Subject: Motor control centre for our process plants, 200 a year

Hello,

We build process plants. Each one needs an indoor low-voltage motor control centre with withdrawable units, and we expect to order 200 identical line-ups a year. A stopped motor costs our customers production, so one failed unit must be exchanged within ten minutes, without tools, while everything else stays live.

Each line-up takes a 400 V, 50 Hz supply of 1,250 A, with a fault level of 50 kA for 1 s. It feeds eleven 11 kW motors, two 30 kW motors with local and remote control, two 100 A feeders and one 630 A feeder. The electrician must be able to test a unit's control circuit with its motor power disconnected, and lock any unit off with our padlocks (6 mm shackles). The main breaker must be serviceable without asking the utility to cut our supply.

The switchrooms are small. The line-up may be at most 2,700 mm wide, 2,450 mm high and 750 mm deep over its handles, and may weigh 1,200 kg at most. It stands on two floor channels, 500 mm between centrelines, and is fixed with M12 bolts. There is an aisle of 1,800 mm in front and one of 800 mm behind. All cables come up through the floor. Motor and small feeder cables end in M8 lugs, the supply and the large feeder in M12 lugs.

The rooms are clean and dry, with a daily average of 35 °C. We want IP30 and compliance with IEC 61439-2. Please use no fans; nobody will look after the filters.

Our price limit is EUR 45,000 per line-up, without installation. How and where you make it is up to you.

Regards,
Plant electrical purchasing

The designer's answer:

**What the supply and the faults demand**

The steady current is 1,250 A. The severe case is the fault: 50 kA has a first peak of 2.1 x 50 = 105 kA. This peak throws the bars apart, and the following second heats them. An 8 kV impulse level calls for 8 mm of clearance in air.

The drawers carry little by comparison: about 22 A for 11 kW, 56 A for 30 kW, and 100 A for the small feeders. Their problem is handling: contacts that part and meet beside a live bus, worked by one person without tools.

**Fifteen drawers in 2.7 m of wall**

Drawer fronts of 160, 172.5 and 195 mm suit the three kinds of unit. With 2.5 mm gaps the eleven small ones stack to 1,788 mm and the other four to 745 mm. One stack of 2,533 mm would break the 2,450 mm height limit, so there are two.

A cubicle each for incomer, large feeder and two stacks would be 4 x 800 = 3,200 mm wide, against 2,700 mm allowed. I therefore put the large feeder's breaker under the four bigger drawers. Three cubicles of 800 mm remain: incomer, mixed, and eleven drawers.

In depth, the drawers' backs stand 310 mm behind the frame's face, the vertical bus starts at 360, a steel partition stands at 415, and the main bus lies at 500. The rear aisle gives access to the bus joints and to the cables of the supply and the large feeder; motor cables and drawers are served from the front.

**A main bus that survives 105 kA**

The main bars are copper, 60.3 x 9.5 mm: 1,250 / 575 = 2.2 A/mm2. The phases lie 125 mm apart, one above the other. The peak force on the middle one is 0.173 x 105² / 125 = 15.3 N/mm.

Four glass-polyester supports leave a longest span of 515 mm. Taken as simply supported, a bar standing on edge sees up to about 95 MPa, holes included; drawn copper yields near 250. Laid flat, the same bar would see 15.3 x 515² / 8 / 912 = 556 MPa and bend for good.

The feeder's long risers are clamped in two combs, and the links to the vertical bars pass a comb in each bay. The three phases' forces add up to zero, so they cancel in each comb and hardly load the steel.

**A vertical bus the drawers can grip**

Each vertical bar is a drawn copper angle of 381 mm2. The drawers need only 242 or 312 A per stack, but the fault sets the section: 50,000 / 381 = 131 A/mm2 for 1 s warms it by roughly 115 K. The long leg is a 5 mm blade for the contacts; the short one takes the bolts. A pultruded duct holds and covers the bars up to the joints at their heads.

**Both ends plug in**

Motor cables bolted to the drawer would be simpler, but every exchange would need a spanner. So each drawer has three sprung contacts for the bus and three for fixed copper stubs in the cable way, where the M8 lugs stay. A side-wiping control plug stays mated from home to the test position.

Test is 35 mm out. The contact tips then stand about 12 mm from the stubs and 17 mm from the bus, above the required 8. By the isolated position, 70 mm out, a polycarbonate shutter has fallen in front of the live openings.

**A handle that stays on its own front**

A lever turning 90 degrees would reach 120 mm up, over the next drawer, and bar it. At 40 degrees it rises 85 mm above its axis, where the tightest front gives 86. A fork 28 mm from the axis still gives the breaker's toggle 2 x 28 x tan 20° = 20 mm.

A blade on the same shaft enters slots in the shelf at home and test only. A closed breaker thus locks its drawer and can't be closed between positions. A steel latch holds the drawer at 35, 70 and 170 mm until a finger releases it.

**Making 200 a year within the price**

Two hundred line-ups don't pay for press dies for large sheets. Frame, covers, shelves and trays are laser-cut or punched, and most are then folded. One top deck serves all three cubicles, and one shelf all fifteen drawers. This asks for constant gauges and open bends.

Only the frame's posts, sills and rails and the two decks under the air breakers are 2.28 mm steel. Roofs and rear covers are 1.52 mm with pressed beads, which saves 6 kg per square metre and helps the weight limit.

Parts common to every drawer number 3,000 a year or more, so plugs, terminal covers and handles are moulded, with draft and even walls. The two breaker bezels make only 400 a year and are routed from sheet. Busbars are sawn or bent from drawn copper; insulating combs and barriers are routed from laminate.

**What we buy**

Bought are two draw-out air circuit breakers with padlock tabs, the isolator, drawer breakers, motor starters, control plugs, current transformers, meters and the control transformer. All drawer breakers have the same 125 A frame, so one mounting pattern serves them. The isolator stands ahead of the main breaker, which can then be drawn out and serviced with the supply on.

**Order of assembly**

1. Weld and coat the frames, then bolt them together.
2. Fit isolator, risers, partitions, decks and air breakers; then ducts, cable walls and shelves.
3. Lower the vertical bars in from above and slide the main bars in from the right, before roofs and end panels close the way.
4. Fit control gear, end panels, doors and headers.
5. Push in the drawers, which are built and wired on the bench.
6. Close with barriers, rear covers, their warning plate and roofs, then test.

**Check against the brief**

- Width 2,404 mm of 2,700, height 2,208 mm of 2,450 over the roof bolts, depth about 645 mm of 750 over handles with a padlock hasp tipped out: met.
- Mass: estimated at 950 kg against 1,200; to be tested on the scales.
- Eleven 11 kW, two 30 kW, two 100 A and one 630 A outgoing circuits: met in number. Full load isn't shown for the two 100 A feeders, whose 100 A breakers have no margin for the heat in a closed drawer. I must work this out from the maker's derating before release; if they fall short, they need 125 A trips, set high enough to carry 100 A in that heat.
- Local and remote control of the 30 kW motors: met, with a selector between the plant's contact and the drawer's own start and stop buttons.
- 1,250 A without fans at 35 °C: to be tested. Losses are estimated at 1,100 W, and air enters low and leaves high.
- 50 kA for 1 s: to be tested. The figures above are sums.
- Exchange without tools, the rest live: met on the drawers; missed on the large feeder's air breaker, which is racked out with a crank, behind a door with slotted locks. Before release I'll ask the buyer whether this one unit may need tools for both; a no means another unit that needs none. Ten minutes: to be tested.
- Control test with motor power off: met, with about 12 mm of opening at the nearest pole.
- Padlocks: met on the drawers, with 7 mm holes, on the isolator, with 6.5 mm, and on the large feeder's air breaker, with 7 mm. Without its maker's padlock tab this breaker would have no place for one. The tab comes out only at off, and holds the breaker there. Its hole then stands 22 - 8 = 14 mm before the breaker's face, and the padlock hangs inside the window of the door's bezel, with 100 mm to the nearer side and 200 mm to the lower edge.
- Main breaker serviceable with the supply on: met.
- Floor channels: met, with 14 mm holes 500 mm apart. Lugs: met, with 8.4 and 13.5 mm holes. Cables from below: met.
- Aisles: met. The widest door swings out about 0.77 m into the 1.8 m in front, and the rear has screwed covers, which don't swing; bus joints and heavy cables need the rear aisle.
- IP30 and IEC 61439-2: to be tested. Vent slots are 2.4 mm wide, and the 2.5 mm gaps between fronts are backed by shelf lips.
- Price: not costed; a costing against the EUR 45,000 limit is due before release. Shared sheets, a common breaker frame, and moulds only where numbers are high serve it.

Some weak spots stay open. The isolator's supply terminals stay live when it is off, so they have a room of their own with a barrier and a separate cover. The voltmeter on the isolator's door reads its load side and says nothing about the supply cables. Whoever opens their cover may trust its zero, so the cover carries a yellow plate, 200 x 100 mm, which warns that the terminals behind it stay live with the isolator off; a tester still has the last word. The model still has the large feeder's cranked breaker. Between positions, the drawer handle can move the toggle a quarter of its stroke before the blade stops it; a forced handle must be tested. So must the latch, on which a jerked drawer may put an estimated 1.9 kN.

design.py (build123d, millimetres) builds the pieces and their assembly, and ends with product, the parts list, where each made piece names the folder of its shop programs. Its other words: bodies: what moves as one, the first standing still; joins: how the copies of a body hold; joints: a tree, each at 0 in the pose drawn; stops: copies that meet at the end of a range; loops: pins that close a linkage; couples: gears, screws, belts and cables; followers: pushed along until they touch; order: each copy with the way it comes from, and how far; show: about six seconds of the product at work; stands: false if it is held, hung or bolted down; mounted: what a wall, door or bench holds; yearly: how many are made in a year; spec: the ratings, loads, sizes and flows of such a product; tools: tool points with their payload; harnesses: wires and cables with their ends, holds and runs, cut to length. Part 1 of 6:

FILE: design.py
"""Low-voltage withdrawable motor control centre: incomer, mixed and drawer cubicles, 400 V, 1250 A."""

import math
from collections import defaultdict
from itertools import accumulate

from build123d import *


# x runs from a cubicle's left side, y from the frame's face to the rear, z from the floor.
WIDTH, DEPTH, HEIGHT, CUBICLES = 800, 580, 2200, 3
MIDDLE, LENGTH = WIDTH / 2, CUBICLES * WIDTH
PANEL_T, DOOR_T, WALL_T, FRAME_T, PLATE_T = 1.52, 1.9, 1.9, 2.28, 3.04
FRAME_THREAD, SCREW_HOLE, RIVET_HOLE = 5, 5.5, 4.1
PAINT_ROOM = 0.25  # for two coats of powder
SNAP_ROOM = 0.25  # behind a snap, for the thickest galvanised sheet and its burr
SHEET_PILOT, SHEET_HOLE, SMALL_PILOT, SMALL_HOLE = 5, 7, 3.3, 4.5  # for tapping screws
UP, DOWN, FRONT, REAR, LEFT, RIGHT = (0, 0, 1), (0, 0, -1), (0, -1, 0), (0, 1, 0), (-1, 0, 0), (1, 0, 0)

# Welded frame
POST_W, POST_D, POST_LIP = 40, 50, 12
GRID, GRID_HOLE = 20, 9  # modular holes
FRAME_TOP = HEIGHT - PANEL_T
SILL_H, SILL_D, RAIL_H, RAIL_W = 40, 60, 40, 36
REAR_RAIL_Y = DEPTH - POST_D
ANCHORS = [(x, y) for x in (50, WIDTH - 50) for y in (40, DEPTH - 40)]  # 700 x 500
ANCHOR_ROOM, ANCHOR_NOTCH = 32, (28, 130)  # for a socket on the anchor: width, and the post's notch (from x, up to z)
LIFT_BLOCK, LIFT_BLOCK_X, LIFT_THREAD = (57.15, 25.4), 34, (12, 22)
FLOOR_TOP = SILL_H + PANEL_T
LOW_DECK, MID_DECK, TOP_DECK = 296, 1170, 1934.5  # upper faces
DECK_RAILS = [z - RAIL_H / 2 for z in (LOW_DECK, MID_DECK, TOP_DECK)]
SIDE_RAILS = [SILL_H + RAIL_H / 2, *DECK_RAILS, FRAME_TOP - SILL_H - RAIL_H / 2]
POST_YS = (POST_D / 2, DEPTH - POST_D / 2)
COUPLING_ZS, END_STUD_ZS = (500, 1700), (200, 1060, 2000)
LOW_VENT_Z, HIGH_VENT_Z = 120, HEIGHT - 120
REAR_PANELS = {  # bottom and top, heights of the screws and of the vents
    "Rear panel": ((2, HEIGHT - 2), (150, 1100, 2050), (LOW_VENT_Z, HIGH_VENT_Z)),
    "Supply cover": ((2, 717), (150, 670), (LOW_VENT_Z,)),
    "Incomer rear panel": ((719, HEIGHT - 2), (760, 1400, 2050), (790, HIGH_VENT_Z)),
    "Cable cover": ((2, 395), (150, 350), (LOW_VENT_Z,)),
    "Feeder rear panel": ((397, HEIGHT - 2), (440, 1100, 2050), (HIGH_VENT_Z,)),
}
REAR_SCREW_ZS = sorted({z for _, heights, _ in REAR_PANELS.values() for z in heights})
BEAD_L, BEAD_W, BEAD_H, BEAD_CORNER = 660, 12, 4, 4  # stiffening beads
REAR_BEAD_ZS, ROOF_BEAD_YS = range(300, 1900, 300), (120, 330)

# Compartments
INNER_L, INNER_R = POST_W + PANEL_T, WIDTH - POST_W - PANEL_T
BREAKER_BACK, BAY_BACK = 335, 415  # faces of the partitions
FLANGE = 28
FLANGE_HOLE = 15  # from a flange's heel to its holes
DECK_SCREW_YS, DECK_FLANGE, DECK_FLANGE_YS, DECK_INSET = (90, 230), 32, (POST_D + 2, 260), 2 * FRAME_T
EARTH_SCREW_Y = 290
SIDE_SCREW_YS = (*DECK_SCREW_YS, EARTH_SCREW_Y, BREAKER_BACK + FLANGE_HOLE, BAY_BACK + FLANGE_HOLE)
LANCE_W, LEDGE_L, DECK_LEDGE_XS, DECK_REAR_LIP = 20, 10, (220, 580), 40  # lanced ledges under decks and shelves
DOOR_RAIL = (20, 16)  # the top deck's raised front edge behind the top door
WIREWAY_TOP = 135  # the neutral and earth bars pass under the side sheets
CABLE_OPENING = (677, 176, 130, 188)  # x, y, width, depth
CHUTE_X, CHUTE_YS, CHUTE_SHIFT = 609, (77, 276), 7.5  # screens the drawers' cables from the feeder's breaker
CHUTE_ZS, CHUTE_SCREW_Y, CHUTE_TAB = (480, 960), 62, (5, 20)  # its screws and tabs
FLOOR_OPENING = (675, 195, 136, 160)  # between the neutral and earth bars
SUPPLY_OPENING = (MIDDLE, 445, 350, 130)
LOW_BAR_OPENING = (MIDDLE, 115, 360, 90)  # x, z, width, height: neutral and earth cores pass forward to their bars
GLAND_LAP, CLEAT_RAIL_Z = 15, 400
SCREEN_Z, SCREEN_W, SCREEN_H, SCREEN_T, SCREEN_LAP = 852, 460, 272, 3, 24  # its window ends above the supply barrier
CONTROL_Y, CONTROL_RAIL_Z, CONTROL_DUCT_Z, CONTROL_RAIL_L = 200, 2085, 1985, 500
CONTROL_SCREW_XS, CONTROL_FOOT_Y = (MIDDLE - 225, MIDDLE + 225), CONTROL_Y + 20
GROMMET_AT, FEEDER_GROMMET_Y, GROMMET_HOLE = (722, 130), 303, 40
DECK_VENT, DECK_SLOTS = (680, 290), 11  # warm air rises through the top deck into the bus room
GAS_VENT_XS, GAS_VENT_Z = (145, 615), 1090  # the feeder's breaker vents to the rear, beside its risers
TRANSFORMER_AT, TRANSFORMER_FEET = (110, 100), ((-42, 57), (42, -57))

# Front
FACE = -18
DOOR_INSIDE = FACE + DOOR_T
GAP, MARGIN = 2.5, 15
DOOR_W = WIDTH - 2 * MARGIN
HEADER_H, HEADER_MARGIN = 64, 5
HEADER_STUD_XS = (100, WIDTH - 100)
STACK_BOTTOM, STACK_TOP = 143, 1928
VENT_DOOR, TOP_DOOR = (12, STACK_BOTTOM - GAP), (1939, HEIGHT - HEADER_H - GAP)
INCOMER_DOOR = (1123, STACK_TOP)
ISOLATOR_DOOR = (STACK_BOTTOM, INCOMER_DOOR[0] - GAP)
SLOT_W, SLOT_L, SLOT_PITCH, SLOTS, VENT_Z = 2.4, 68, 11, 61, 74
SLOT_XS = [MIDDLE + (k - SLOTS // 2) * SLOT_PITCH for k in range(SLOTS)]
LOCK_X, VENT_LOCK_X, CABLE_LOCK_X = 732, 750, 650
LOCK_D, LOCK_FLATS, LOCK_PLUG, LOCK_CAM = 16, 14, 11, 34
HINGE_IN, HINGE_LEAF, DOOR_SWING = 6, 15, 105  # axis from the door's edge and face
HINGE_PINS = {1: 8, -1: 12}  # lengths, left and right
EAR_YS, EAR_GAP = (-10, -2), 1.5  # a cable door's two ears end under the top door
DOOR_CLEAR = 2  # between a door's flanges and the frame
STIFFENER_XS, STIFFENER_L, LOOM_RAIL_L, HAT_W, HAT_H, HAT_BRIM = (110, WIDTH - 130), 740, 440, 28, 12, 14
LOOM_RAIL_X, DOOR_STUD_X, FRAME_STUD_Y = 367, 60, 90
DEVICE_D, DEVICE_HOLE, LENS_D = 22, 22.3, 26  # IEC 60947-5-1
METER, METER_CUT, DISPLAY, DISPLAY_CUT, INSTRUMENT_PROUD = 72, 68, 48, 45, 8  # IEC 61554
METER_PITCH, LAMP_PITCH, BUTTON_DROP, LABEL_DROP = 116, 98, 67, 33
LABEL_W, LABEL_H, LABEL_T = 60, 16, 1
WARNING, WARNING_Z = (200, 100), 450  # the plate on the supply cover, between two beads
INCOMER_METER_Z, INCOMER_LAMP_Z, LOWER_METER_Z, FEEDER_LAMP_Z = 1781, 1647, 957, 828
INCOMER_DISPLAY_X, FEEDER_DISPLAY_X = 220, 336

# Drawers: z runs from the shelf's upper face
FRONT_W = 600
SMALL, MEDIUM, LARGE = 160, 172.5, 195
SIZE_NAME = {SMALL: "Starter", MEDIUM: "Feeder", LARGE: "Large starter"}
AXIS_DROP = {SMALL: 7, MEDIUM: 0, LARGE: 5}  # of the handle, below the front's middle
SHORT_STACK, TALL_STACK = (MEDIUM, MEDIUM, LARGE, LARGE), (SMALL,) * 11  # from the top down
FRONT_DROP, SHELF_LIP = 4, 8  # below the shelf's upper face
BAY_MIDDLE = MARGIN + FRONT_W / 2
BAY_R = 2 * BAY_MIDDLE - INNER_L
WALL_OUT, MULLION_R = BAY_R + WALL_T, 625
WALL_RIVET_YS = (60, 300)
CABLE_DOOR_L = MARGIN + FRONT_W + GAP
TRAY_W, TRAY_BACK, TRAY_TAB, GUIDE_PLAY = 502, 310, (30, 18), 0.5
TRAY_L, TRAY_R = BAY_MIDDLE - TRAY_W / 2, BAY_MIDDLE + TRAY_W / 2
TEST, ISOLATED, PARKED, WITHDRAWN = 35, 70, 170, 420  # travels
SHELF_RIVET, SHELF_TAB_XS, SHELF_TAB = (70, 27), (285, 560), 20
PULL_XS, PULL_W, PULL_H, PULL_PROUD = (BAY_MIDDLE - 263, BAY_MIDDLE + 263), 18, 148, 30
PULL_GRIP, PULL_BAR_W, PULL_BAR_T, PULL_BAR_Z = 104, 17.462, 4.8, 25.4
PULL_SCREWS, PULL_SOCKET, PULL_THREAD = (-67, 67), 6, (5, 15)
HANDLE_X, BASE_D, BASE_H, GRIP_PROUD, GRIP_W, GRIP_NOSE, GRIP_L = 205, 66, 6, 28, 26, 30, 120
THROW = 40  # from level (off) up to on: the lever stays before its own front
GRIP_CORNERS, HASP_X, HASP_L, HASP_W, HASP_CORNER, HASP_TOP = (12, 6), 10, 72, 13.5, 4, GRIP_PROUD + 0.8
HANDLE_WALL, GRIP_FOOT, HUB_TOP, HUB_RIM, FINGER_ROOM, GRIP_ROOF = 2.5, BASE_H + 0.2, 16, BASE_D / 2 - 2, 15, 25
SHAFT, JOURNAL, SHAFT_END, SHAFT_CHAMFER, PEG_R, PEG_D, BASE_PEGS = 12.7, 9.5, 25, 0.5, 22, 6, ((16, 16), (-16, -16))
PIN_D, PIN_L, PIN_Z = 4, 24, 21
HASP_TILT, HASP_PEG, HASP_PEG_X, HASP_REST_X, PADLOCK_X, PADLOCK_HOLE = 16, (4, 9), -23, 29, 38, 7
BLADE_Y, BLADE_HUB, BLADE_BITE, BLADE_CLEAR, BLADE_SECTOR, BLADE_SLOT = 103, 12, 6.5, 2, 28, (68, -6.5)  # interlock blade; its slot's length and offset
GATE_XS, GATE_YS, BLADE_NOSE = (HANDLE_X - 35, HANDLE_X - 23.5), (BLADE_Y - ISOLATED - 2, BLADE_Y), 8  # the shelf's gate, and the blade's face that butts on its side
TOGGLE_D, TOGGLE_H, TOGGLE_FOOT, TOGGLE_RISE, FORK_W, FORK_L = 10, 17, 16, 28, 24, 38
TOGGLE_TRAVEL = 2 * TOGGLE_RISE * math.tan(math.radians(THROW / 2))
PLATE_X, PLATE_W, PLATE_H, LARGE_PLATE_H, PLATE_PROUD = 460, 196, 92, 120, 3
PLATE_LAP, PLATE_SKIRT = 6, 8
PLATE_LAMPS = ((-38, 0), (38, 0))
LARGE_LAMPS, LARGE_BUTTONS, SELECTOR_AT = ((2, 19), (48, 19)), ((2, -19), (48, -19)), (-55, 0)
DRAWER_LABEL_X, DRAWER_LABEL_DROP = 120, 37
BRACKET_Y, BRACKET_FLANGE, BEARING_Y, BEARING_W, MCCB_DEPTH, MCCB_SEAT = 185, 30, 108, 50, 70, 25
BEARING_KNEE = (10, 30)  # rise and angle; its shallow bend is made last, with the punch clear of the web
MCCB_AMPS = {SMALL: 25, MEDIUM: 100, LARGE: 63}
MCCB_SCREWS, MCCB_THREAD, COLLAR_H = ((-45, 12.5), (45, -12.5)), 4, 1.3
MCCB_L, MCCB_COVER, MCCB_PITCH, MCCB_MOUTH, MCCB_AUX = 130, 104, 25, 25, 65
CLAMP_DEPTH, MCCB_CLAMP = 8, 12  # of the main terminals, behind their mouths
RELAY_L, MAIN_TIER, AUX_TIERS, RELAY_TIER = 52, 0.45, (0.87, 0.98), 0.8  # tiers of terminals, as parts of a starter's depth
GUIDE_YS, GUIDE_H, GUIDE_FLARE, SHELF_FLANGE = (42, 338), 18, (28, 20), (275, 35)  # the flare's length and angle; the flange's end and top
SHELF_LANCE_YS, HOOK_Z, HOOK_L, HOOK_H = (70, 250), 40, 10, 2 * PANEL_T + 0.3
RIB_XS, RIB_Y, RIB_L, RIB_H = (120, 510), 115, 150, 6  # hold down the drawer below
HORN_W, HORN_YS, HORN_TIP = 11, (377, 410), 8  # the tray's ramps that lift the shutter
SHUTTER_Y, SHUTTER_T, SHUTTER_ZS, SHUTTER_DROP, SHUTTER_SPARE = 342.5, 3, (31, 157), 22, 2  # lifted
SHUTTER_TAB_ZS, SHUTTER_TAB, SHUTTER_RELIEF, SHUTTER_PLAY, LINE_WINDOW, LOAD_WINDOW = (73, 105), 9, 6, 3, (22, 21), (26, 17)
SHUTTER_LEG, LEG_TIP, LEG_PLAY, LEG_MOUTH = 8, -3, 1, 3.5  # guides the shutter at its middle
TRAY_RUN_Y, TRAY_TIE_XS = 50, (440, 355)  # of the control wires
STARTER_X, STARTER_RAIL_L, STARTER_RAIL_ROOT, STARTER_STOP_PITCH = 375, 58, 5.5, 75
SMALL_CONTACTOR, LARGE_CONTACTOR = (45, 85, 97), (55, 114, 130)  # along the rail, across it, deep
STARTERS = {SMALL: ("25 A", SMALL_CONTACTOR), LARGE: ("65 A", LARGE_CONTACTOR)}
DIN_W, DIN_TROUGH, DIN_H, DIN_T = 35, 27, 7.5, 1  # IEC 60715
PLUG_Z, OUT_X, OUT_PITCH, PLUG_FLANGE, PLUG_NECK = 84, 528, 40, 3, 15
CONTACT_T, CONTACT_W, CONTACT_H, CONTACT_TAIL, CONTACT_END = 1.9, 11.4, 20, 15, -31
LEAF_H, LEAF_ROOT, LEAF_LAND, LEAF_TIP, LEAF_FLARE = 16, 12, 61, 67, 2.6
TAIL_X, LEAF_Z = (CONTACT_W - CONTACT_T) / 2, (LEAF_H - CONTACT_H) / 2
PAWL_W, PAWL_T, PAWL_BITE, PAWL_RAMP, PAWL_DRAFT, WINDOW_PLAY = 6, 1.7, 0.8, 4, 3, 0.2  # the plugs' pawls, which hold the contacts
TAIL_CATCH, TAIL_NOTCH = -28, (6, 1.5)  # a contact's notches for them: their face, length and depth
WING_T, WING_GAP, WING_BITE, WING_DRAFT = 1.5, 1.4, 0.6, 0.6  # the plugs' snap wings
STUB_XS, STUB_YS, STUB_TOP, STUB_KEY, STUB_HOLE, LUG_AT = (512, 648), (355, 385), 27.5, 4, 8.4, (635, 13.5)  # z from a pole's middle
STUB_ZS, STUB_KEY_AT, PLUG_TUBE = (-OUT_PITCH, 0, OUT_PITCH), (570, 17), (18, 27)
HOLDER_XS, HOLDER_YS, HOLDER_WALL, HOLDER_WEB, HOLDER_FLANGE, HOLDER_DRAFT = (509, 675), (350, 406), 3, 4, 4, 0.55
HOLDER_SCREWS, POCKET, LUG_ROOM, SOCKET_HOLE, NUT_SLOT = ((336, 60), (385, -63)), (24, 17.6), (-9.2, 26.8), 20, 12.7
COVER_WALL, COVER_PLAY, COVER_END, COVER_FOOT, CABLE_Y, CABLE_SLOT = 2.5, 0.9, 688, 9, 374, 11.5  # over a holder's three lugs
COVER_RELIEF, COVER_RELIEF_ZS = 11, (-40, 65.5)  # passes the screw's head and the shutter's tab
AUX_Y, AUX_Z, AUX_BACK, AUX_PLUG, AUX_SOCKET = 100, 80, 18, (32, 56), (68, 70)  # control plug and socket windows
SOCKET_Y = AUX_Y - TEST / 2  # the plug lies on the socket from connected to test
SPRING_T, SPRING_BEND, SPRING_YS, SPRING_Z, SPRING_THREAD = 0.76, 1, (252, 282), 86, 6
FINGERS, FINGER_W, FINGER_PITCH, FINGER_Y = 5, 15, 17, 324  # earth contact
SPRING_NOSE, DETENT_W, DETENT_Z, DETENT_DEPTH, INDEX_W, INDEX_SPARE = 200, 46, 104.5, 1.6, 7, 6
KEY_Y, KEY_Z, KEY_W, KEY_L = 246, 70, 12, 5  # the earth spring's tab, which keeps it from turning
LATCH_T, LATCH_PLAY, LATCH_PIVOT, LATCH_SWING = 2.66, 0.2, (18, 24), (-2.5, 1)  # position latch: from dropped in to lifted clear
LATCH_HUB, LATCH_W, LATCH_NOSE, LATCH_ARM_ZS, LATCH_END, LATCH_EYE_Z = 8, 18, -6, (29, 52), 248.5, 135
LATCH_TAB, LATCH_GRIP_Y, LATCH_GRIP_ZS, LATCH_STOP_ZS = 15, 3, (70, 110), (33, 48)
TOOTH_YS, TOOTH_TIP, TOOTH_RAMP, TOOTH_STEP, NOTCH_PLAY, NOTCH_CORNER = (222, 242), 3, 4.5, 2.5, 0.7, (53, 8)
PIVOT_THREAD, PIVOT_SHOULDER, PIVOT_HEAD = (6, 9), (8, 3), (13, 3.1)  # diameters and lengths, DIN 923
MARK, MARK_Z, MARK_PITCH = (3, 16), 105, 7  # at the frame's face one slot shows test, and two show isolated

# Copper
BAR_W, BAR_T, RISER_W, RISER_T, LINK_W, BAR_BEND = 50.8, 5, 60.325, 9.525, 38.1, 14
NEUTRAL_T = 7.938  # 70 % of a phase's section
BUS_ZS = (1840, 1715, 1590)  # L1, L2, L3
BUS_STARTS, BUS_L = (250, 335, 335), 1500
BUS_Y = 500  # where the risers lie on the main bars
BAR_NOSE = (1.3, 5)  # the bevels on which the drawers' contacts open
BUS_BOLTS = ((-13, -11), (13, 11))
JOGGLE_CLEAR = 44
SUPPORT_XS, SUPPORT_ZS, SUPPORT_T, SUPPORT_SLOT, SUPPORT_THREAD = (342.5, 742.5, 1257.5, 1657.5), (1525, 1905), 20, (11.5, 65.5), (8, 22)
POLE_PITCH = 115
POLE_XS = [MIDDLE + k * POLE_PITCH for k in (-1, 0, 1)]
BAR_END, BAR_HOLE = (20, 60), 13.5  # DIN 43673
RISER_Y = REAR_RAIL_Y - 76  # the risers' rear faces
BRACE_ZS, BRACE_L, BRACE_PLAY, BRACE_NIP, BRACE_RELIEF = (950, 1400), 332, 0.6, 0.3, 7  # the feeder's risers are clamped to one another
BRACE_BOLT_XS = (MIDDLE - POLE_PITCH / 2, MIDDLE + POLE_PITCH / 2)
CT_T, INCOMER_CT_Z, FEEDER_CT_Z, TAIL_END, FEEDER_CLEAT_Z = 30, 1060, 378, 290, 150
BARRIER_RAIL_Z, BARRIER_T, BARRIER_SCREWS = 396, 6, ((200, 545), (600, 545))  # over the feeder's cable room
BARRIER_Z = BARRIER_RAIL_Z - RAIL_H / 2 - BARRIER_T
DROP_PITCH, DROP_X, DROP_FOOT, DROP_Y, DROP_TOP = 60, 170, 31.75, 360, 2110  # vertical bus
DROP_XS = [DROP_X + k * DROP_PITCH for k in (-1, 0, 1)]
NUT_PLATE_L, LINK_OFFSET, LINK_BOLTS = 64, -16, ((0, 15), (0, -15))
LINK_JOINT_Z = DROP_TOP - NUT_PLATE_L / 2
LINK_BOLT_ZS = [LINK_JOINT_Z + z for _, z in LINK_BOLTS]
NUT_PLATES = {  # length along x, height, thickness, thread, holes
    "Bus nut plate": (NUT_PLATE_L, BAR_W, 12.7, 12, BUS_BOLTS),
    "Link nut plate": (DROP_FOOT, NUT_PLATE_L, 9.525, 10, LINK_BOLTS),
}
DUCT_FACE, DUCT_WALL, DUCT_ROOM, DUCT_EDGES, DUCT_TOP = 346, 4, 16, (56, 262), 2000
DUCT_SLOT = (15.6, LEAF_H + 4)
COMB_Z, COMB_BACK, COMB_THREAD = 1955, 462, (6, 18)  # holds the links apart
DUCT_SCREW_XS = (DUCT_EDGES[0] + 10, DUCT_EDGES[1] - 10)
EARTH_Y, NEUTRAL_Y, NEUTRAL_POST, EARTH_HOLE, NEUTRAL_HOLE = 305, 86, 30, 9, 6.6
LOW_BAR_Z, LOW_BAR_END = SILL_H + RAIL_H, 10
LOW_BAR_XS = [k * WIDTH + POST_W / 2 for k in range(CUBICLES)] + [LENGTH - POST_W / 2]
EARTH_LUG_X, NEUTRAL_LUG_X, MAIN_LUG_PITCH, SMALL_LUGS, SMALL_LUG_PITCH = 310, 490, 45, 12, 13
EARTH_DROP_T, STRAP_RISE, STRAP_Y = 3, 40, 270  # vertical earth bars; a cradle's earth terminal above its deck

# Air circuit breakers: x and z run from the bezel's middle
BEZEL_W, BEZEL_H, BEZEL_T, BEZEL_WINDOW, BEZEL_CHAMFER, BEZEL_COUNTERBORE, FASCIA_W = 360, 320, 4, 328, 1, 9, 317
BEZEL_CUTOUT, SEAL_T = (336, 312), 1.5
BREAKER_WINDOW, RACKING_WINDOW = (-88, 146), (-148, -106)
BEZEL_SCREWS = [(x, z) for x in (-172, 172) for z in (-152, 152)]
ACB_FACE = FACE - 1
ACB_W, ACB_BASE, ACB_TOP, ACB_SEAT, ACB_REAR = 400, -171, 215, -100, 285
ACB_BOLTS = [(x, y) for x in (-170, 170) for y in (70, 270)]
PAD_ZS, PAD_T, PAD_Y = (-21, 94), 15, BREAKER_BACK + 10  # rear terminals
INCOMER_Z, FEEDER_Z = MID_DECK - ACB_BASE, LOW_DECK - ACB_BASE
CRANK_AT, LEVER_X, LEVER_PIVOT = (48, -127), 67, (-10, 106)
ACB_BUTTON_X, ACB_BUTTON_Z, ACB_BUTTON, FLAG_Z = 27, 66, 26, 26
TRIP_UNIT = (-122, 54, 152)  # x, width, height
OFF_TAB, OFF_TAB_AT, OFF_TAB_HOLE, OFF_TAB_TRAVEL = (3, 16, 40), (-64, 112), 8, 22  # for a padlock: width, height, length; x, z; its hole behind the face
RACK_TRAVEL, RACK_PITCH, ACB_OUT = 50, 4, 280
ISOLATOR_Z, ISOLATOR_PLATE, ISOLATOR_THROW = 778, 82, 90
COUPLING_D, COUPLING_PIN, COUPLING_PIN_Y = 40, (5, 30), 9  # the handle's door interlock
ISOLATOR_FEET = [(x, z) for x in (-195, 195) for z in (-60, 60)]
ISOLATOR_PAD, ISOLATOR_FACE, ISOLATOR_SHAFT, ISOLATOR_SCREWS = 95, 380, 12, (-30, 30)
ISOLATOR_POLE, ISOLATOR_POLE_YS = (100, 170), (415, 510)
SUPPLY_BARRIER_Z = ISOLATOR_Z + ISOLATOR_FEET[0][1] - RAIL_H / 2 - BARRIER_T

# Wiring
BRIDGE_L, BRIDGE_W, BRIDGE_H = 22, 5, 4  # lanced for cable ties
TIE_SLOT, TIE_BAR, TIE_PITCH, LOOM_PITCH = (7, 3.5), 5, 200, 180
MCB_X, BOX_STRIP_X, BOX_RUN_Z, BOX_TIE_XS, DUCT_TIE_X, DUCT_TIE_Z = 280, 525, 2172, (80, 220, 440, 720), 692, 2002  # top boxes
STRIP_X, FUSE_X, INSTRUMENT_RAIL_L = 300, 520, 360  # breaker compartments
INSTRUMENT_RISE, UPPER_RUN, LOWER_RUN, ACB_RUN = 440, 525, 350, 260  # above a breaker's middle
CT_RUN_X, TAP_RUN_X, SUPPLY_RUN_X = 120, 620, 690
LOOP_Y, SIDE_RUN_Y, SOCKET_RUN_Y, DECK_RUN_Z = 130, 240, 170, MID_DECK + 30
FIELD_TIES = [(y, z) for y in (140, 250) for z in range(400, 1900, 2 * TIE_PITCH)]  # for the installer's cables
STRIP_WAYS, STRIP_MOUTH, TEST_STRIP, FUSED_STRIP = 20, 25, (5.2, 48), (6.2, 58)  # each strip's pitch and height
BUS_ON_WAY, NEUTRAL_WAYS, FEED_WAY, BREAKER_FUSE = 5, (6, 7), 8, 9  # of a top box's strip; the drawers' fuses follow
MODULE, MODULE_H, MODULE_MOUTH = 17.8, 85, 30  # DIN 43880
METER_BACK, DISPLAY_BACK, LAMP_BACK, BUTTON_BACK = 56, 70, 53, 56
DEVICE_PITCH, CT_FRONT, CT_PITCH, TRANSFORMER_H, TRANSFORMER_ROW = 8, 60, 24, 145, -7  # of terminals
ACB_WAYS, ACB_WAY_PITCH, ACB_WAY_Y, SELECTOR_BODY, SELECTOR_MOUTH = 32, 10, 85, 43, 26
BREAKERS = {  # middle, current transformers and their poles, voltage taps
    "Incomer": dict(z=INCOMER_Z, ct_z=INCOMER_CT_Z, measured=(0, 1, 2), tap_z=1025),
    "Feeder": dict(z=FEEDER_Z, ct_z=FEEDER_CT_Z, measured=(1,), tap_z=820),
}


def shelves(stack):
    """The height of each shelf's upper face, from the top down."""
    return [STACK_TOP + GAP + FRONT_DROP - drop for drop in accumulate(size + GAP for size in stack)]


def front_z(size):
    """The middle of a drawer's front, above its shelf."""
    return size / 2 - FRONT_DROP


def axis_z(size):
    """The line on which handle and control plate lie."""
    return front_z(size) - AXIS_DROP[size]


def gear_z(size):
    """The line on which breaker and starter lie."""
    return axis_z(size) + TOGGLE_RISE


def spread(first, last, count):
    return [first + k * (last - first) / (count - 1) for k in range(count)]


def row(count, pitch, middle=0):
    return [middle + (k - (count - 1) / 2) * pitch for k in range(count)]


STIFFENER_TIES, LOOM_TIES = row(7, TIE_PITCH / 2), row(3, LOOM_PITCH)
AUX_POLES = [(y, z) for y in row(2, 16) for z in row(8, -6)]


def partition_ties(kind):
    """(x, z, along) of the ties on a breaker's partition, for each of its runs."""
    z, tap_z, ct_z = BREAKERS[kind]["z"], BREAKERS[kind]["tap_z"], BREAKERS[kind]["ct_z"] + CT_T / 2

    def rising(x, low, grommet):
        return [(x, high, UP) for high in range(grommet - 60, int(low) + 60, -TIE_PITCH)][::-1]

    return {"tap": [(x + 55, tap_z, RIGHT) for x in POLE_XS],
            "tap riser": rising(TAP_RUN_X, tap_z, z + UPPER_RUN),
            "ct": [(x - 55, ct_z, LEFT) for x in POLE_XS[::-1]] if kind == "Incomer" else [(MIDDLE - ACB_W / 2 - 20, ct_z, LEFT)],
            "ct riser": rising(CT_RUN_X, ct_z, z + LOWER_RUN),
            "upper": [(x, z + UPPER_RUN, LEFT) for x in (STRIP_X - 80, CT_RUN_X)],
            "lower": [(x, z + LOWER_RUN, LEFT) for x in (TAP_RUN_X, MIDDLE, STRIP_X - 70)],
            "breaker": [(CT_RUN_X, z + ACB_RUN, LEFT)],
            "supply": [(SUPPLY_RUN_X, high, DOWN) for high in ((TOP_DECK if kind == "Incomer" else MID_DECK) - 75, z + LOWER_RUN + 50)]}


def partition_grommets(kind):
    """For the voltage taps, the current transformers' wires, and those of the isolator door's voltmeter."""
    z = BREAKERS[kind]["z"]
    return [(TAP_RUN_X, z + UPPER_RUN), (CT_RUN_X, z + LOWER_RUN)] + [(CT_RUN_X, DOORS["Isolator door"]["loom"][1])] * (kind == "Incomer")


def side_ties(door):
    """(y, z, along) of the ties on the hinge side: two for the door's loom, then one for the breaker's wires."""
    rail_z, run_z = DOORS[door]["loom"]
    return [(SIDE_RUN_Y, run_z, FRONT), (LOOP_Y, rail_z - 60, DOWN)] + ([(SIDE_RUN_Y, DOORS[door]["breaker"] + ACB_RUN, FRONT)] if "breaker" in DOORS[door] else [])


def socket_tie_z(shelf):
    return shelf + AUX_Z + 42


def stack_floor(stack):
    return MID_DECK if stack == SHORT_STACK else FLOOR_TOP


def stack_fixings(stack):
    """Heights at which the cable wall is riveted to the partition."""
    return spread(1250, 1850, 2) if stack == SHORT_STACK else spread(200, 1850, 3)


def duct_fixings(stack):
    """The duct's top screws also hold the link comb."""
    return [*stack_fixings(stack)[:-1], COMB_Z]


def gland_screws(opening):
    x, y, w, _ = opening
    return [(x + side * (w + GLAND_LAP) / 2, y) for side in (-1, 1)]


def rear_screws(name):
    return [(x, z) for x in (POST_W / 2, WIDTH - POST_W / 2) for z in REAR_PANELS[name][1]]


def on_panel(name, heights):
    return [z for z in heights if REAR_PANELS[name][0][0] < z < REAR_PANELS[name][0][1]]


SCREEN_SCREWS = [(MIDDLE + i * (SCREEN_W + SCREEN_LAP) / 2, SCREEN_Z + j * (SCREEN_H + SCREEN_LAP) / 2) for i in (-1, 1) for j in (-1, 1)]
SHORT_BOTTOM = shelves(SHORT_STACK)[-1] - FRONT_DROP

# Each door: bottom and top, locks, hinge heights, what it carries, and the heights of its loom (on the door, in the cubicle) and earth strap
DOORS = {
    "Vent door": dict(span=VENT_DOOR, locks=[(VENT_LOCK_X, VENT_Z)], hinges=(60, 115), vent=True),
    "Top door": dict(span=TOP_DOOR, locks=[(LOCK_X, 2042)], hinges=(1980, 2090)),
    "Isolator door": dict(span=ISOLATOR_DOOR, locks=[(LOCK_X, 334), (LOCK_X, 981)], hinges=(260, 1000), meters=[(MIDDLE, LOWER_METER_Z)], isolator=True,
                          loom=(890, 990), earth=520),
    "Incomer door": dict(span=INCOMER_DOOR, locks=[(LOCK_X, 1309), (LOCK_X, 1837)], hinges=(1240, 1820), breaker=INCOMER_Z, lamps=INCOMER_LAMP_Z,
                         displays=[(INCOMER_DISPLAY_X, INCOMER_METER_Z)], meters=[(INCOMER_DISPLAY_X + k * METER_PITCH, INCOMER_METER_Z) for k in (1, 2, 3)],
                         loom=(1710, INCOMER_Z + UPPER_RUN), earth=1380),
    "Feeder door": dict(span=(STACK_BOTTOM, SHORT_BOTTOM - GAP), locks=[(LOCK_X, 334), (LOCK_X, 981)], hinges=(220, 1060), breaker=FEEDER_Z, lamps=FEEDER_LAMP_Z,
                        displays=[(FEEDER_DISPLAY_X, LOWER_METER_Z)], meters=[(FEEDER_DISPLAY_X + METER_PITCH, LOWER_METER_Z)],
                        loom=(890, FEEDER_Z + UPPER_RUN), earth=520),
    "Short cable door": dict(span=(SHORT_BOTTOM, STACK_TOP), locks=[(CABLE_LOCK_X, 1527)], hinges=(1290, 1820), cable=True),
    "Tall cable door": dict(span=(STACK_BOTTOM, STACK_TOP), locks=[(CABLE_LOCK_X, 532), (CABLE_LOCK_X, 1486)], hinges=(260, 1040, 1820), cable=True),
}


def door_lamps(z):
    return [(MIDDLE + k * LAMP_PITCH, z) for k in (-1, 0, 1)]


def door_buttons(z):
    return [(x, z - BUTTON_DROP) for x, _ in door_lamps(z)[1:]]


# ---------------------------------------------------------------- features
# Along X a sketch is drawn in (y, z), along Y in (x, z), along Z in (x, y).

ADD, CUT = Mode.ADD, Mode.SUBTRACT
WAYS = {"X": (1, 0, 0), "Y": (0, 1, 0), "Z": (0, 0, 1)}


def plane(axis, at):
    return {"X": Plane.YZ.offset(at), "Y": Plane.XZ.offset(-at), "Z": Plane.XY.offset(at)}[axis]


def prism(sketch, axis, start, end, mode=ADD, draft=0):
    """Extrudes a sketch along an axis; with draft it narrows toward the end."""
    way = Vector(WAYS[axis]) * math.copysign(1, end - start)
    faces = [face if face.normal_at().dot(way) > 0 else -face for face in (plane(axis, start) * sketch).faces()]
    extrude(faces, amount=abs(end - start), dir=way, taper=draft, mode=mode)


def pattern(sketch, points):
    return Sketch([Pos(*point) * sketch.face() for point in points])


def circles(d, points=((0, 0),)):
    with BuildSketch() as sketch:
        Circle(d / 2)
    return pattern(sketch, points)


def rectangles(w, h, points=((0, 0),), r=0):
    with BuildSketch() as sketch:
        RectangleRounded(w, h, r) if r else Rectangle(w, h)
    return pattern(sketch, points)


def hexagon(flats, at=(0, 0)):
    with BuildSketch() as sketch:
        with Locations(at):
            RegularPolygon(flats / 2, 6, major_radius=False)
    return sketch.sketch


def outline(points):
    with BuildSketch() as sketch:
        with BuildLine():
            Polyline(*points, close=True)
        make_face()
    return sketch.sketch


def folded(points, t, radius=None):
    """The section of a folded sheet: one face follows the points, the metal lies to their left; the inside radius is one thickness unless given."""
    radius, corners = radius or t, [Vector(*p) for p in points]
    ways = [(b - a).normalized() for a, b in zip(corners, corners[1:])]
    lefts = [Vector(-way.Y, way.X) for way in ways]
    with BuildSketch() as sketch:
        with BuildLine():
            for side in (0, t):
                last = corners[0] + lefts[0] * side
                for corner, before, after, left, next_left in zip(corners[1:], ways, ways[1:], lefts, lefts[1:]):
                    turn = math.atan2(before.cross(after).Z, before.dot(after))
                    reach = radius + t if turn > 0 else -radius
                    centre = corner - before * (reach * math.tan(turn / 2)) + left * reach
                    arc = [centre - n * (reach - side) for n in (left, (left + next_left).normalized(), next_left)]
                    if (arc[0] - last).length > 1e-6:
                        Line(last, arc[0])
                    ThreePointArc(*arc)
                    last = arc[2]
                Line(last, corners[-1] + lefts[-1] * side)
            for k in (0, -1):
                Line(corners[k], corners[k] + lefts[k] * t)
        make_face()
    return sketch.sketch


def block(xs, ys, zs, mode=ADD):
    with Locations(tuple(sum(span) / 2 for span in (xs, ys, zs))):
        Box(*(abs(b - a) for a, b in (xs, ys, zs)), mode=mode)


def about(size, middle=0):
    return middle - size / 2, middle + size / 2


def holes(d, points, axis, start, end):
    prism(circles(d, points), axis, start, end, CUT)


def turned(profile, mode=ADD):
    """Revolves (radius, z) points about Z."""
    revolve(Plane.XZ * outline(profile), Axis.Z, mode=mode)


def pan(xs, zs, t, left=0, right=0, ends=0):
    """A front panel folded back on four sides, each flange to its own y, with closed corners."""
    (x0, x1), (z0, z1), bend, corner = xs, zs, 2 * t, t + 0.25
    prism(folded([(x0, left), (x0, FACE), (x1, FACE), (x1, right)], t), "Z", z0 + bend, z1 - bend)
    prism(folded([(ends, z1), (FACE, z1), (FACE, z0), (ends, z0)], t), "X", x0 + bend, x1 - bend)
    block((x0, x0 + t), (FACE + bend, left), zs)
    block((x1 - t, x1), (FACE + bend, right), zs)
    for flange in ((z0, z0 + t), (z1 - t, z1)):
        block((x0 + corner, x1 - corner), (FACE + bend, ends), flange)


def barbs(half, face, spans, height=0.6, lead=5):
    """Snap barbs on two opposite walls of a piece that goes in along -Z; they catch behind a sheet at face."""
    for side in (-1, 1):
        ramp = outline([(side * (half - 0.5), face), (side * (half + height), face), (side * (half - 0.5), face - lead)])
        for span in spans:
            prism(ramp, "X", *span)


def tie_bridges(places, outward, t=PANEL_T):
    """Strips lanced and raised from a sheet's face, each as (point, the way the wires run)."""
    mitre = t * math.tan(math.pi / 8) / 2
    for half, drop, mode in ((BRIDGE_L / 2 + mitre, 0, ADD), (BRIDGE_L / 2 - mitre, t, CUT)):
        hump = Plane.XZ * outline([(-half, 0), (half, 0), (half - BRIDGE_H, BRIDGE_H), (BRIDGE_H - half, BRIDGE_H)]).face()
        extrude([Plane(point, along, outward).location * Pos(0, 0, -drop) * hump for point, along in places], BRIDGE_W / 2, both=True, mode=mode)


def beads(points, axis, top=(BEAD_L, BEAD_W), high=BEAD_H, face=0):
    """Long beads pressed into a sheet; they stand out from its face against the axis."""
    foot = rectangles(*(side + 2 * high for side in top), points, r=BEAD_CORNER + high)
    for level, mode in ((face, ADD), (face + PANEL_T, CUT)):
        prism(foot, axis, level, level - high, mode, draft=45)


def lances(places, width, opening, tab, t):
    """Tabs cut from a sheet on three sides. Each place is a plane at the root, on the sheet's face, with x along the cut tab; tab: its section in that x and z."""
    for section, mode in ((outline([(opening[0], 0), (opening[1], 0), (opening[1], -t), (opening[0], -t)]), CUT), (outline(tab), ADD)):
        extrude([place.location * (Plane.XZ * section.face()) for place in places], width / 2, both=True, mode=mode)


def ledges(points, outward, t, facing=UP):
    """Lances turned out square; the points lie on their bearing faces."""
    reach = LEDGE_L - t / 2
    lances([Plane(point, facing, outward) for point in points], LANCE_W, (0, reach), [(-t, 0), (0, 0), (0, reach), (-t, reach)], t)


def lance_cut(reach, step):
    """The length of sheet that a lance takes, which steps out at 45 degrees and runs on flat."""
    return reach + (math.sqrt(2) - 1) * step


def stepped_lances(places, width, reach, step, t=PANEL_T):
    mitre = t * math.tan(math.pi / 8) / 2
    tab = [(-mitre, -t), (mitre, -t), (step + mitre, step - t), (reach, step - t), (reach, step), (step - mitre, step), (-mitre, 0)]
    lances(places, width, (0, lance_cut(reach, step)), tab, t)


def collars(d, points, axis, face, way, t):
    """Tapped collars, drawn out of a sheet's face."""
    prism(circles(d + t, points), axis, face, face + way * COLLAR_H)
    holes(d, points, axis, face - way * t, face + way * COLLAR_H)


def tie_slots(ties, *sheet):
    """Two slots to each tie, which holds wires on either face."""
    reach = (TIE_BAR + TIE_SLOT[1]) / 2
    prism(rectangles(*TIE_SLOT, [(x, z + side * reach) for x, z, along in ties if along[0] for side in (-1, 1)]), "Y", *sheet, CUT)
    prism(rectangles(*TIE_SLOT[::-1], [(x + side * reach, z) for x, z, along in ties if along[2] for side in (-1, 1)]), "Y", *sheet, CUT)


# ---------------------------------------------------------------- frame and covers

def make_post(inward):
    """Lipped C section, open toward the cubicle's middle; at the foot its inner lip is notched for the anchor."""
    half, top = POST_D / 2, FRAME_TOP - SILL_H
    with BuildPart() as post:
        prism(folded([(POST_W, half - POST_LIP), (POST_W, half), (0, half), (0, -half), (POST_W, -half), (POST_W, POST_LIP - half)], FRAME_T), "Z", SILL_H, top)
        block((ANCHOR_NOTCH[0], POST_W), (0, inward * half), (SILL_H, ANCHOR_NOTCH[1]), CUT)
        holes(GRID_HOLE, [(0, z) for z in range(SILL_H + GRID, int(top), GRID)], "X", 0, FRAME_T)
        holes(FRAME_THREAD, [(POST_W / 2, z) for z in REAR_SCREW_ZS], "Y", -half, half)
    return post.part


def make_sill():
    """Cross member under and over the posts, with the anchor or lifting holes."""
    anchors = [(x - MIDDLE, y) for x, y in ANCHORS if y < SILL_D]
    with BuildPart() as sill:
        prism(folded([(POST_D, SILL_H), (0, SILL_H), (0, 0), (SILL_D, 0)], FRAME_T), "X", *about(WIDTH))
        holes(14, anchors, "Z", 0, FRAME_T)
        prism(rectangles(ANCHOR_ROOM, ANCHOR_ROOM + 20, [(x, y + 10) for x, y in anchors], r=6), "Z", SILL_H - FRAME_T, SILL_H, CUT)  # way in for the anchor screw
        holes(7, [(x - MIDDLE, SILL_H / 2) for x in HEADER_STUD_XS], "Y", 0, FRAME_T)
    return sill.part


def make_lifting_block():
    """Fills the head sill over a post, is welded to both its flanges, and takes an eye bolt."""
    high = SILL_H - 2 * FRAME_T
    with BuildPart() as lifting:
        prism(rectangles(*LIFT_BLOCK, [(LIFT_BLOCK_X - ANCHORS[0][0], 0)]), "Z", -high, 0)
        holes(LIFT_THREAD[0], [(0, 0)], "Z", -LIFT_THREAD[1], 0)
    return lifting.part


RAIL_TAPPED_YS = sorted({*SIDE_SCREW_YS, *(DEPTH - y for y in SIDE_SCREW_YS)})  # one rail serves both sides


def make_side_rail():
    half, web = RAIL_H / 2, ("X", POST_W - FRAME_T, POST_W)
    with BuildPart() as rail:
        prism(folded([(POST_W - RAIL_W, -half), (POST_W, -half), (POST_W, half), (POST_W - RAIL_W, half)], FRAME_T), "Y", POST_D, REAR_RAIL_Y)
        holes(GRID_HOLE, [(y, 0) for y in range(POST_D + GRID, REAR_RAIL_Y, GRID) if y not in RAIL_TAPPED_YS], *web)
        holes(FRAME_THREAD, [(y, 0) for y in RAIL_TAPPED_YS], *web)
        holes(EARTH_HOLE, [(POST_W / 2, EARTH_Y), (POST_W / 2, DEPTH - EARTH_Y)], "Z", 0, half)
        holes(NEUTRAL_HOLE, [(POST_W / 2, NEUTRAL_Y), (POST_W / 2, DEPTH - NEUTRAL_Y)], "Z", 0, half)
    return rail.part


def make_rear_rail():
    """Carries bus supports, a riser comb, the isolator, a barrier or the cleats of the heavy cables."""
    half, web = RAIL_H / 2, (REAR_RAIL_Y, REAR_RAIL_Y + FRAME_T)
    with BuildPart() as rail:
        prism(folded([(DEPTH - 4, half), (REAR_RAIL_Y, half), (REAR_RAIL_Y, -half), (DEPTH - 4, -half)], FRAME_T), "X", POST_W, WIDTH - POST_W)
        holes(9, [(x % WIDTH, 0) for x in SUPPORT_XS], "Y", *web)
        holes(BAR_HOLE, [(x, 0) for x in POLE_XS], "Y", *web)
        holes(FRAME_THREAD, [(MIDDLE + x, 0) for x, z in ISOLATOR_FEET if z > 0], "Y", *web)
        holes(FRAME_THREAD, BARRIER_SCREWS, "Z", -half, 0)
    return rail.part


def make_floor(*openings):
    with BuildPart() as floor:
        block((POST_W + 1, WIDTH - POST_W - 1), (20, DEPTH - 20), (SILL_H, FLOOR_TOP))
        prism(rectangles(ANCHOR_ROOM + 2, POST_D, ANCHORS, r=3), "Z", SILL_H, FLOOR_TOP, CUT)
        for opening in openings:
            prism(rectangles(*opening[2:], [opening[:2]], r=6), "Z", SILL_H, FLOOR_TOP, CUT)
            holes(SMALL_PILOT, gland_screws(opening), "Z", SILL_H, FLOOR_TOP)
        if SUPPLY_OPENING not in openings:
            holes(RIVET_HOLE, [(WALL_OUT - FLANGE_HOLE, y) for y in WALL_RIVET_YS], "Z", SILL_H, FLOOR_TOP)
    return floor.part


def make_gland_plate(opening):
    """Non-magnetic blank, drilled for the cables on site."""
    x, y, w, d = opening
    with BuildPart() as plate:
        prism(rectangles(w + 2 * GLAND_LAP, d + 2 * GLAND_LAP, [(x, y)], r=4), "Z", 0, PLATE_T)
        holes(SMALL_HOLE, gland_screws(opening), "Z", 0, PLATE_T)
    return plate.part


def make_roof():
    with BuildPart() as roof:
        block((1, WIDTH - 1), (0, DEPTH), (0, PANEL_T))
        holes(14, ANCHORS, "Z", 0, PANEL_T)
        prism(rectangles(SLOT_W, SLOT_L, [(x, 470) for x in SLOT_XS]), "Z", 0, PANEL_T, CUT)  # vents the bus room
        beads([(MIDDLE, y) for y in ROOF_BEAD_YS], "Z")
    return roof.part

def make_rear_panel(name):
    with BuildPart() as panel:
        block((2, WIDTH - 2), (0, PANEL_T), REAR_PANELS[name][0])
        holes(SCREW_HOLE, rear_screws(name), "Y", 0, PANEL_T)
        prism(rectangles(SLOT_W, SLOT_L, [(x, z) for x in SLOT_XS for z in REAR_PANELS[name][2]]), "Y", 0, PANEL_T, CUT)
        beads([(MIDDLE, z) for z in on_panel(name, REAR_BEAD_ZS)], "Y")
    return panel.part


def make_end_panel():
    with BuildPart() as panel:
        block((0, DOOR_T), (0, DEPTH + PANEL_T), (0, HEIGHT))
    return panel.part


def make_header():
    with BuildPart() as header:
        pan((HEADER_MARGIN, WIDTH - HEADER_MARGIN), (-HEADER_H, 0), PANEL_T)
    return header.part


# ---------------------------------------------------------------- compartments

def shutter_slots(stack, *sheet):
    """Their ends are the shutters' stops."""
    low, high = SHUTTER_TAB_ZS[0] - SHUTTER_DROP, SHUTTER_TAB_ZS[1] + SHUTTER_SPARE
    prism(rectangles(SHUTTER_T + 1, high - low, [(SHUTTER_Y + SHUTTER_T / 2, z + (low + high) / 2) for z in shelves(stack)]), "X", *sheet, CUT)


def shelf_lances(stack, height):
    return [(PANEL_T, y, z + height) for y in SHELF_LANCE_YS for z in shelves(stack)]


def make_side_sheet(stack=(), doors=()):
    """Closes a cubicle's side and holds the wires of its doors; beside drawers it also covers the post, carries the shelves on ledges and under hooks,
    and has four index windows for each. The right sheet reaches back to the rear post, and parts the cable rooms of two cubicles."""
    with BuildPart() as sheet:
        block((0, PANEL_T), (2 * FRAME_T if stack else POST_D, BAY_BACK + FLANGE), (WIREWAY_TOP, FRAME_TOP - SILL_H - 2))
        holes(SCREW_HOLE, [(y, z) for y in SIDE_SCREW_YS for z in DECK_RAILS], "X", 0, PANEL_T)
        if stack:
            windows = [(SPRING_NOSE - travel, z + DETENT_Z) for z in shelves(stack) for travel in (0, TEST, ISOLATED, PARKED)]
            prism(rectangles(INDEX_W, DETENT_W + INDEX_SPARE, windows), "X", 0, PANEL_T, CUT)
            shutter_slots(stack, 0, PANEL_T)
            ledges(shelf_lances(stack, GUIDE_H - PANEL_T), RIGHT, PANEL_T)
            stepped_lances([Plane(root, DOWN, RIGHT) for root in shelf_lances(stack, HOOK_Z)], LANCE_W, HOOK_L, HOOK_H)
        if doors:
            holes(EARTH_HOLE, [(EARTH_Y, (LOW_DECK if stack else MID_DECK) + STRAP_RISE)], "X", 0, PANEL_T)
            tie_bridges([((PANEL_T, y, z), along) for door in doors for y, z, along in side_ties(door)], RIGHT)
        elif not stack:
            block((0, PANEL_T), (BAY_BACK + FLANGE, REAR_RAIL_Y - 2), (WIREWAY_TOP, MID_DECK))
            tie_bridges([((0, y, z), UP) for y, z in FIELD_TIES], LEFT)
            holes(SMALL_PILOT, [(CHUTE_SCREW_Y, z) for z in CHUTE_ZS], "X", 0, PANEL_T)
            prism(rectangles(PANEL_T + 0.8, CHUTE_TAB[1] + 2, [(CHUTE_YS[1] - PANEL_T / 2, z) for z in CHUTE_ZS]), "X", 0, PANEL_T, CUT)
    return sheet.part


def partition(y, bottom, top):
    """The wall before the bus room, with two flanges to the rear."""
    prism(folded([(INNER_L, y + FLANGE), (INNER_L, y), (INNER_R, y), (INNER_R, y + FLANGE)], WALL_T), "Z", bottom, top)
    holes(SCREW_HOLE, [(y + FLANGE_HOLE, z) for z in DECK_RAILS if bottom < z < top], "X", INNER_L, INNER_R)


PARTITIONS = {  # face, bottom, top
    "Incomer partition": (BREAKER_BACK, FLOOR_TOP, TOP_DECK - PANEL_T),
    "Feeder partition": (BREAKER_BACK, FLOOR_TOP, MID_DECK - PANEL_T),
    "Short bay partition": (BAY_BACK, MID_DECK - RAIL_H, COMB_Z + FLANGE_HOLE),
    "Tall bay partition": (BAY_BACK, FLOOR_TOP, COMB_Z + FLANGE_HOLE),
}


def deck_ledges(kind):
    return [(x, BREAKER_BACK, BREAKERS[kind]["z"] + ACB_BASE - DECK_REAR_LIP) for x in DECK_LEDGE_XS]


def make_breaker_partition(kind):
    sheet = (BREAKER_BACK, BREAKER_BACK + WALL_T)
    with BuildPart() as wall:
        partition(*PARTITIONS[kind + " partition"])
        prism(rectangles(370, 240, [(MIDDLE, BREAKERS[kind]["z"] + sum(PAD_ZS) / 2)], r=6), "Y", *sheet, CUT)  # one window round all six terminals
        prism(rectangles(*LOW_BAR_OPENING[2:], [LOW_BAR_OPENING[:2]], r=6), "Y", *sheet, CUT)
        holes(SMALL_PILOT, gland_screws(LOW_BAR_OPENING), "Y", *sheet)
        holes(GROMMET_HOLE, partition_grommets(kind), "Y", *sheet)
        tie_slots([tie for run in partition_ties(kind).values() for tie in run], *sheet)
        ledges(deck_ledges(kind), FRONT, WALL_T)
        if kind == "Incomer":
            prism(rectangles(SCREEN_W, SCREEN_H, [(MIDDLE, SCREEN_Z)], r=6), "Y", *sheet, CUT)
            holes(SMALL_PILOT, SCREEN_SCREWS, "Y", *sheet)
        else:
            prism(rectangles(SLOT_W, SLOT_L, [(x, GAS_VENT_Z) for middle in GAS_VENT_XS for x in row(DECK_SLOTS, SLOT_PITCH, middle)]), "Y", *sheet, CUT)
    return wall.part


def make_bay_partition(name, stack):
    sheet = (BAY_BACK, BAY_BACK + WALL_T)
    with BuildPart() as wall:
        partition(*PARTITIONS[name])
        prism(rectangles(SHELF_TAB + 0.5, 2, [(x, z - PANEL_T + 1) for x in SHELF_TAB_XS for z in shelves(stack)]), "Y", *sheet, CUT)
        holes(SHEET_PILOT, [(x, z) for x in DUCT_SCREW_XS for z in duct_fixings(stack)[:-1]], "Y", *sheet)
        holes(SHEET_HOLE, [(x, COMB_Z) for x in DUCT_SCREW_XS], "Y", *sheet)
        holes(RIVET_HOLE, [(BAY_R + FLANGE_HOLE, z) for z in stack_fixings(stack)], "Y", *sheet)
    return wall.part


def make_isolator_screen():
    with BuildPart() as screen:
        prism(rectangles(SCREEN_W + 2 * SCREEN_LAP, SCREEN_H + 2 * SCREEN_LAP, [(MIDDLE, SCREEN_Z)], r=6), "Y", -SCREEN_T, 0)
        holes(5, SCREEN_SCREWS, "Y", -SCREEN_T, 0)
        prism(rectangles(COUPLING_PIN[1] + 4, 18, [(MIDDLE, ISOLATOR_Z)], r=8), "Y", -SCREEN_T, 0, CUT)  # passes the shaft's cross pin, and holds the shaft up
    return screen.part


def deck(t, section):
    """A level plate of that (y, z) section, with two flanges folded down; the vertical earth bar passes behind the left one."""
    prism(folded(section, t), "X", INNER_L + DECK_INSET, INNER_R - DECK_INSET)
    prism(folded([(INNER_R, -DECK_FLANGE), (INNER_R, 0), (INNER_L, 0), (INNER_L, -DECK_FLANGE)], t), "Y", *DECK_FLANGE_YS)
    holes(SCREW_HOLE, [(y, -RAIL_H / 2) for y in DECK_SCREW_YS], "X", INNER_L, INNER_R)


def hold_down_ribs():
    """The back of the tray below runs under them, so that a drawn-out drawer can't tip."""
    beads([(x, RIB_Y) for x in RIB_XS], "Z", (BEAD_W, RIB_L), RIB_H, -PANEL_T)


def duct_notch():
    """Lets the bus duct through a shelf or deck."""
    block((DUCT_EDGES[0] - 1, DUCT_EDGES[1] + 1), (BAY_BACK - 15, BAY_BACK), (-PANEL_T, 0), CUT)
    for x in DROP_XS:
        block(about(DUCT_ROOM + 2 * DUCT_WALL + 2, x), (DUCT_FACE - 1, BAY_BACK), (-PANEL_T, 0), CUT)


def cable_opening(t):
    prism(rectangles(*CABLE_OPENING[2:], [CABLE_OPENING[:2]], r=12), "Z", -t, 0, CUT)


def make_breaker_deck():
    with BuildPart() as plate:
        deck(FRAME_T, [(BREAKER_BACK, -DECK_REAR_LIP), (BREAKER_BACK, 0), (0, 0), (0, -55)])
        holes(11, [(MIDDLE + x, y) for x, y in ACB_BOLTS], "Z", -FRAME_T, 0)
        cable_opening(FRAME_T)
    return plate.part


def make_middle_deck():
    with BuildPart() as plate:
        deck(PANEL_T, [(BAY_BACK, 0), (0, 0), (0, -FLANGE)])
        cable_opening(PANEL_T)
        block((CHUTE_X - CHUTE_SHIFT - 1.5, INNER_R), (0, 3 * PANEL_T), (-FLANGE, 0), CUT)  # way in for the cable chute
        block(about(SHUTTER_LEG + 4, BAY_MIDDLE), about(SHUTTER_T + 3, SHUTTER_Y + SHUTTER_T / 2), (-PANEL_T, 0), CUT)  # for the lowest shutter's leg
        holes(GROMMET_HOLE, [(SUPPLY_RUN_X, FEEDER_GROMMET_Y)], "Z", -PANEL_T, 0)
        holes(RIVET_HOLE, [(WALL_OUT - FLANGE_HOLE, y) for y in WALL_RIVET_YS], "Z", -PANEL_T, 0)
    return plate.part
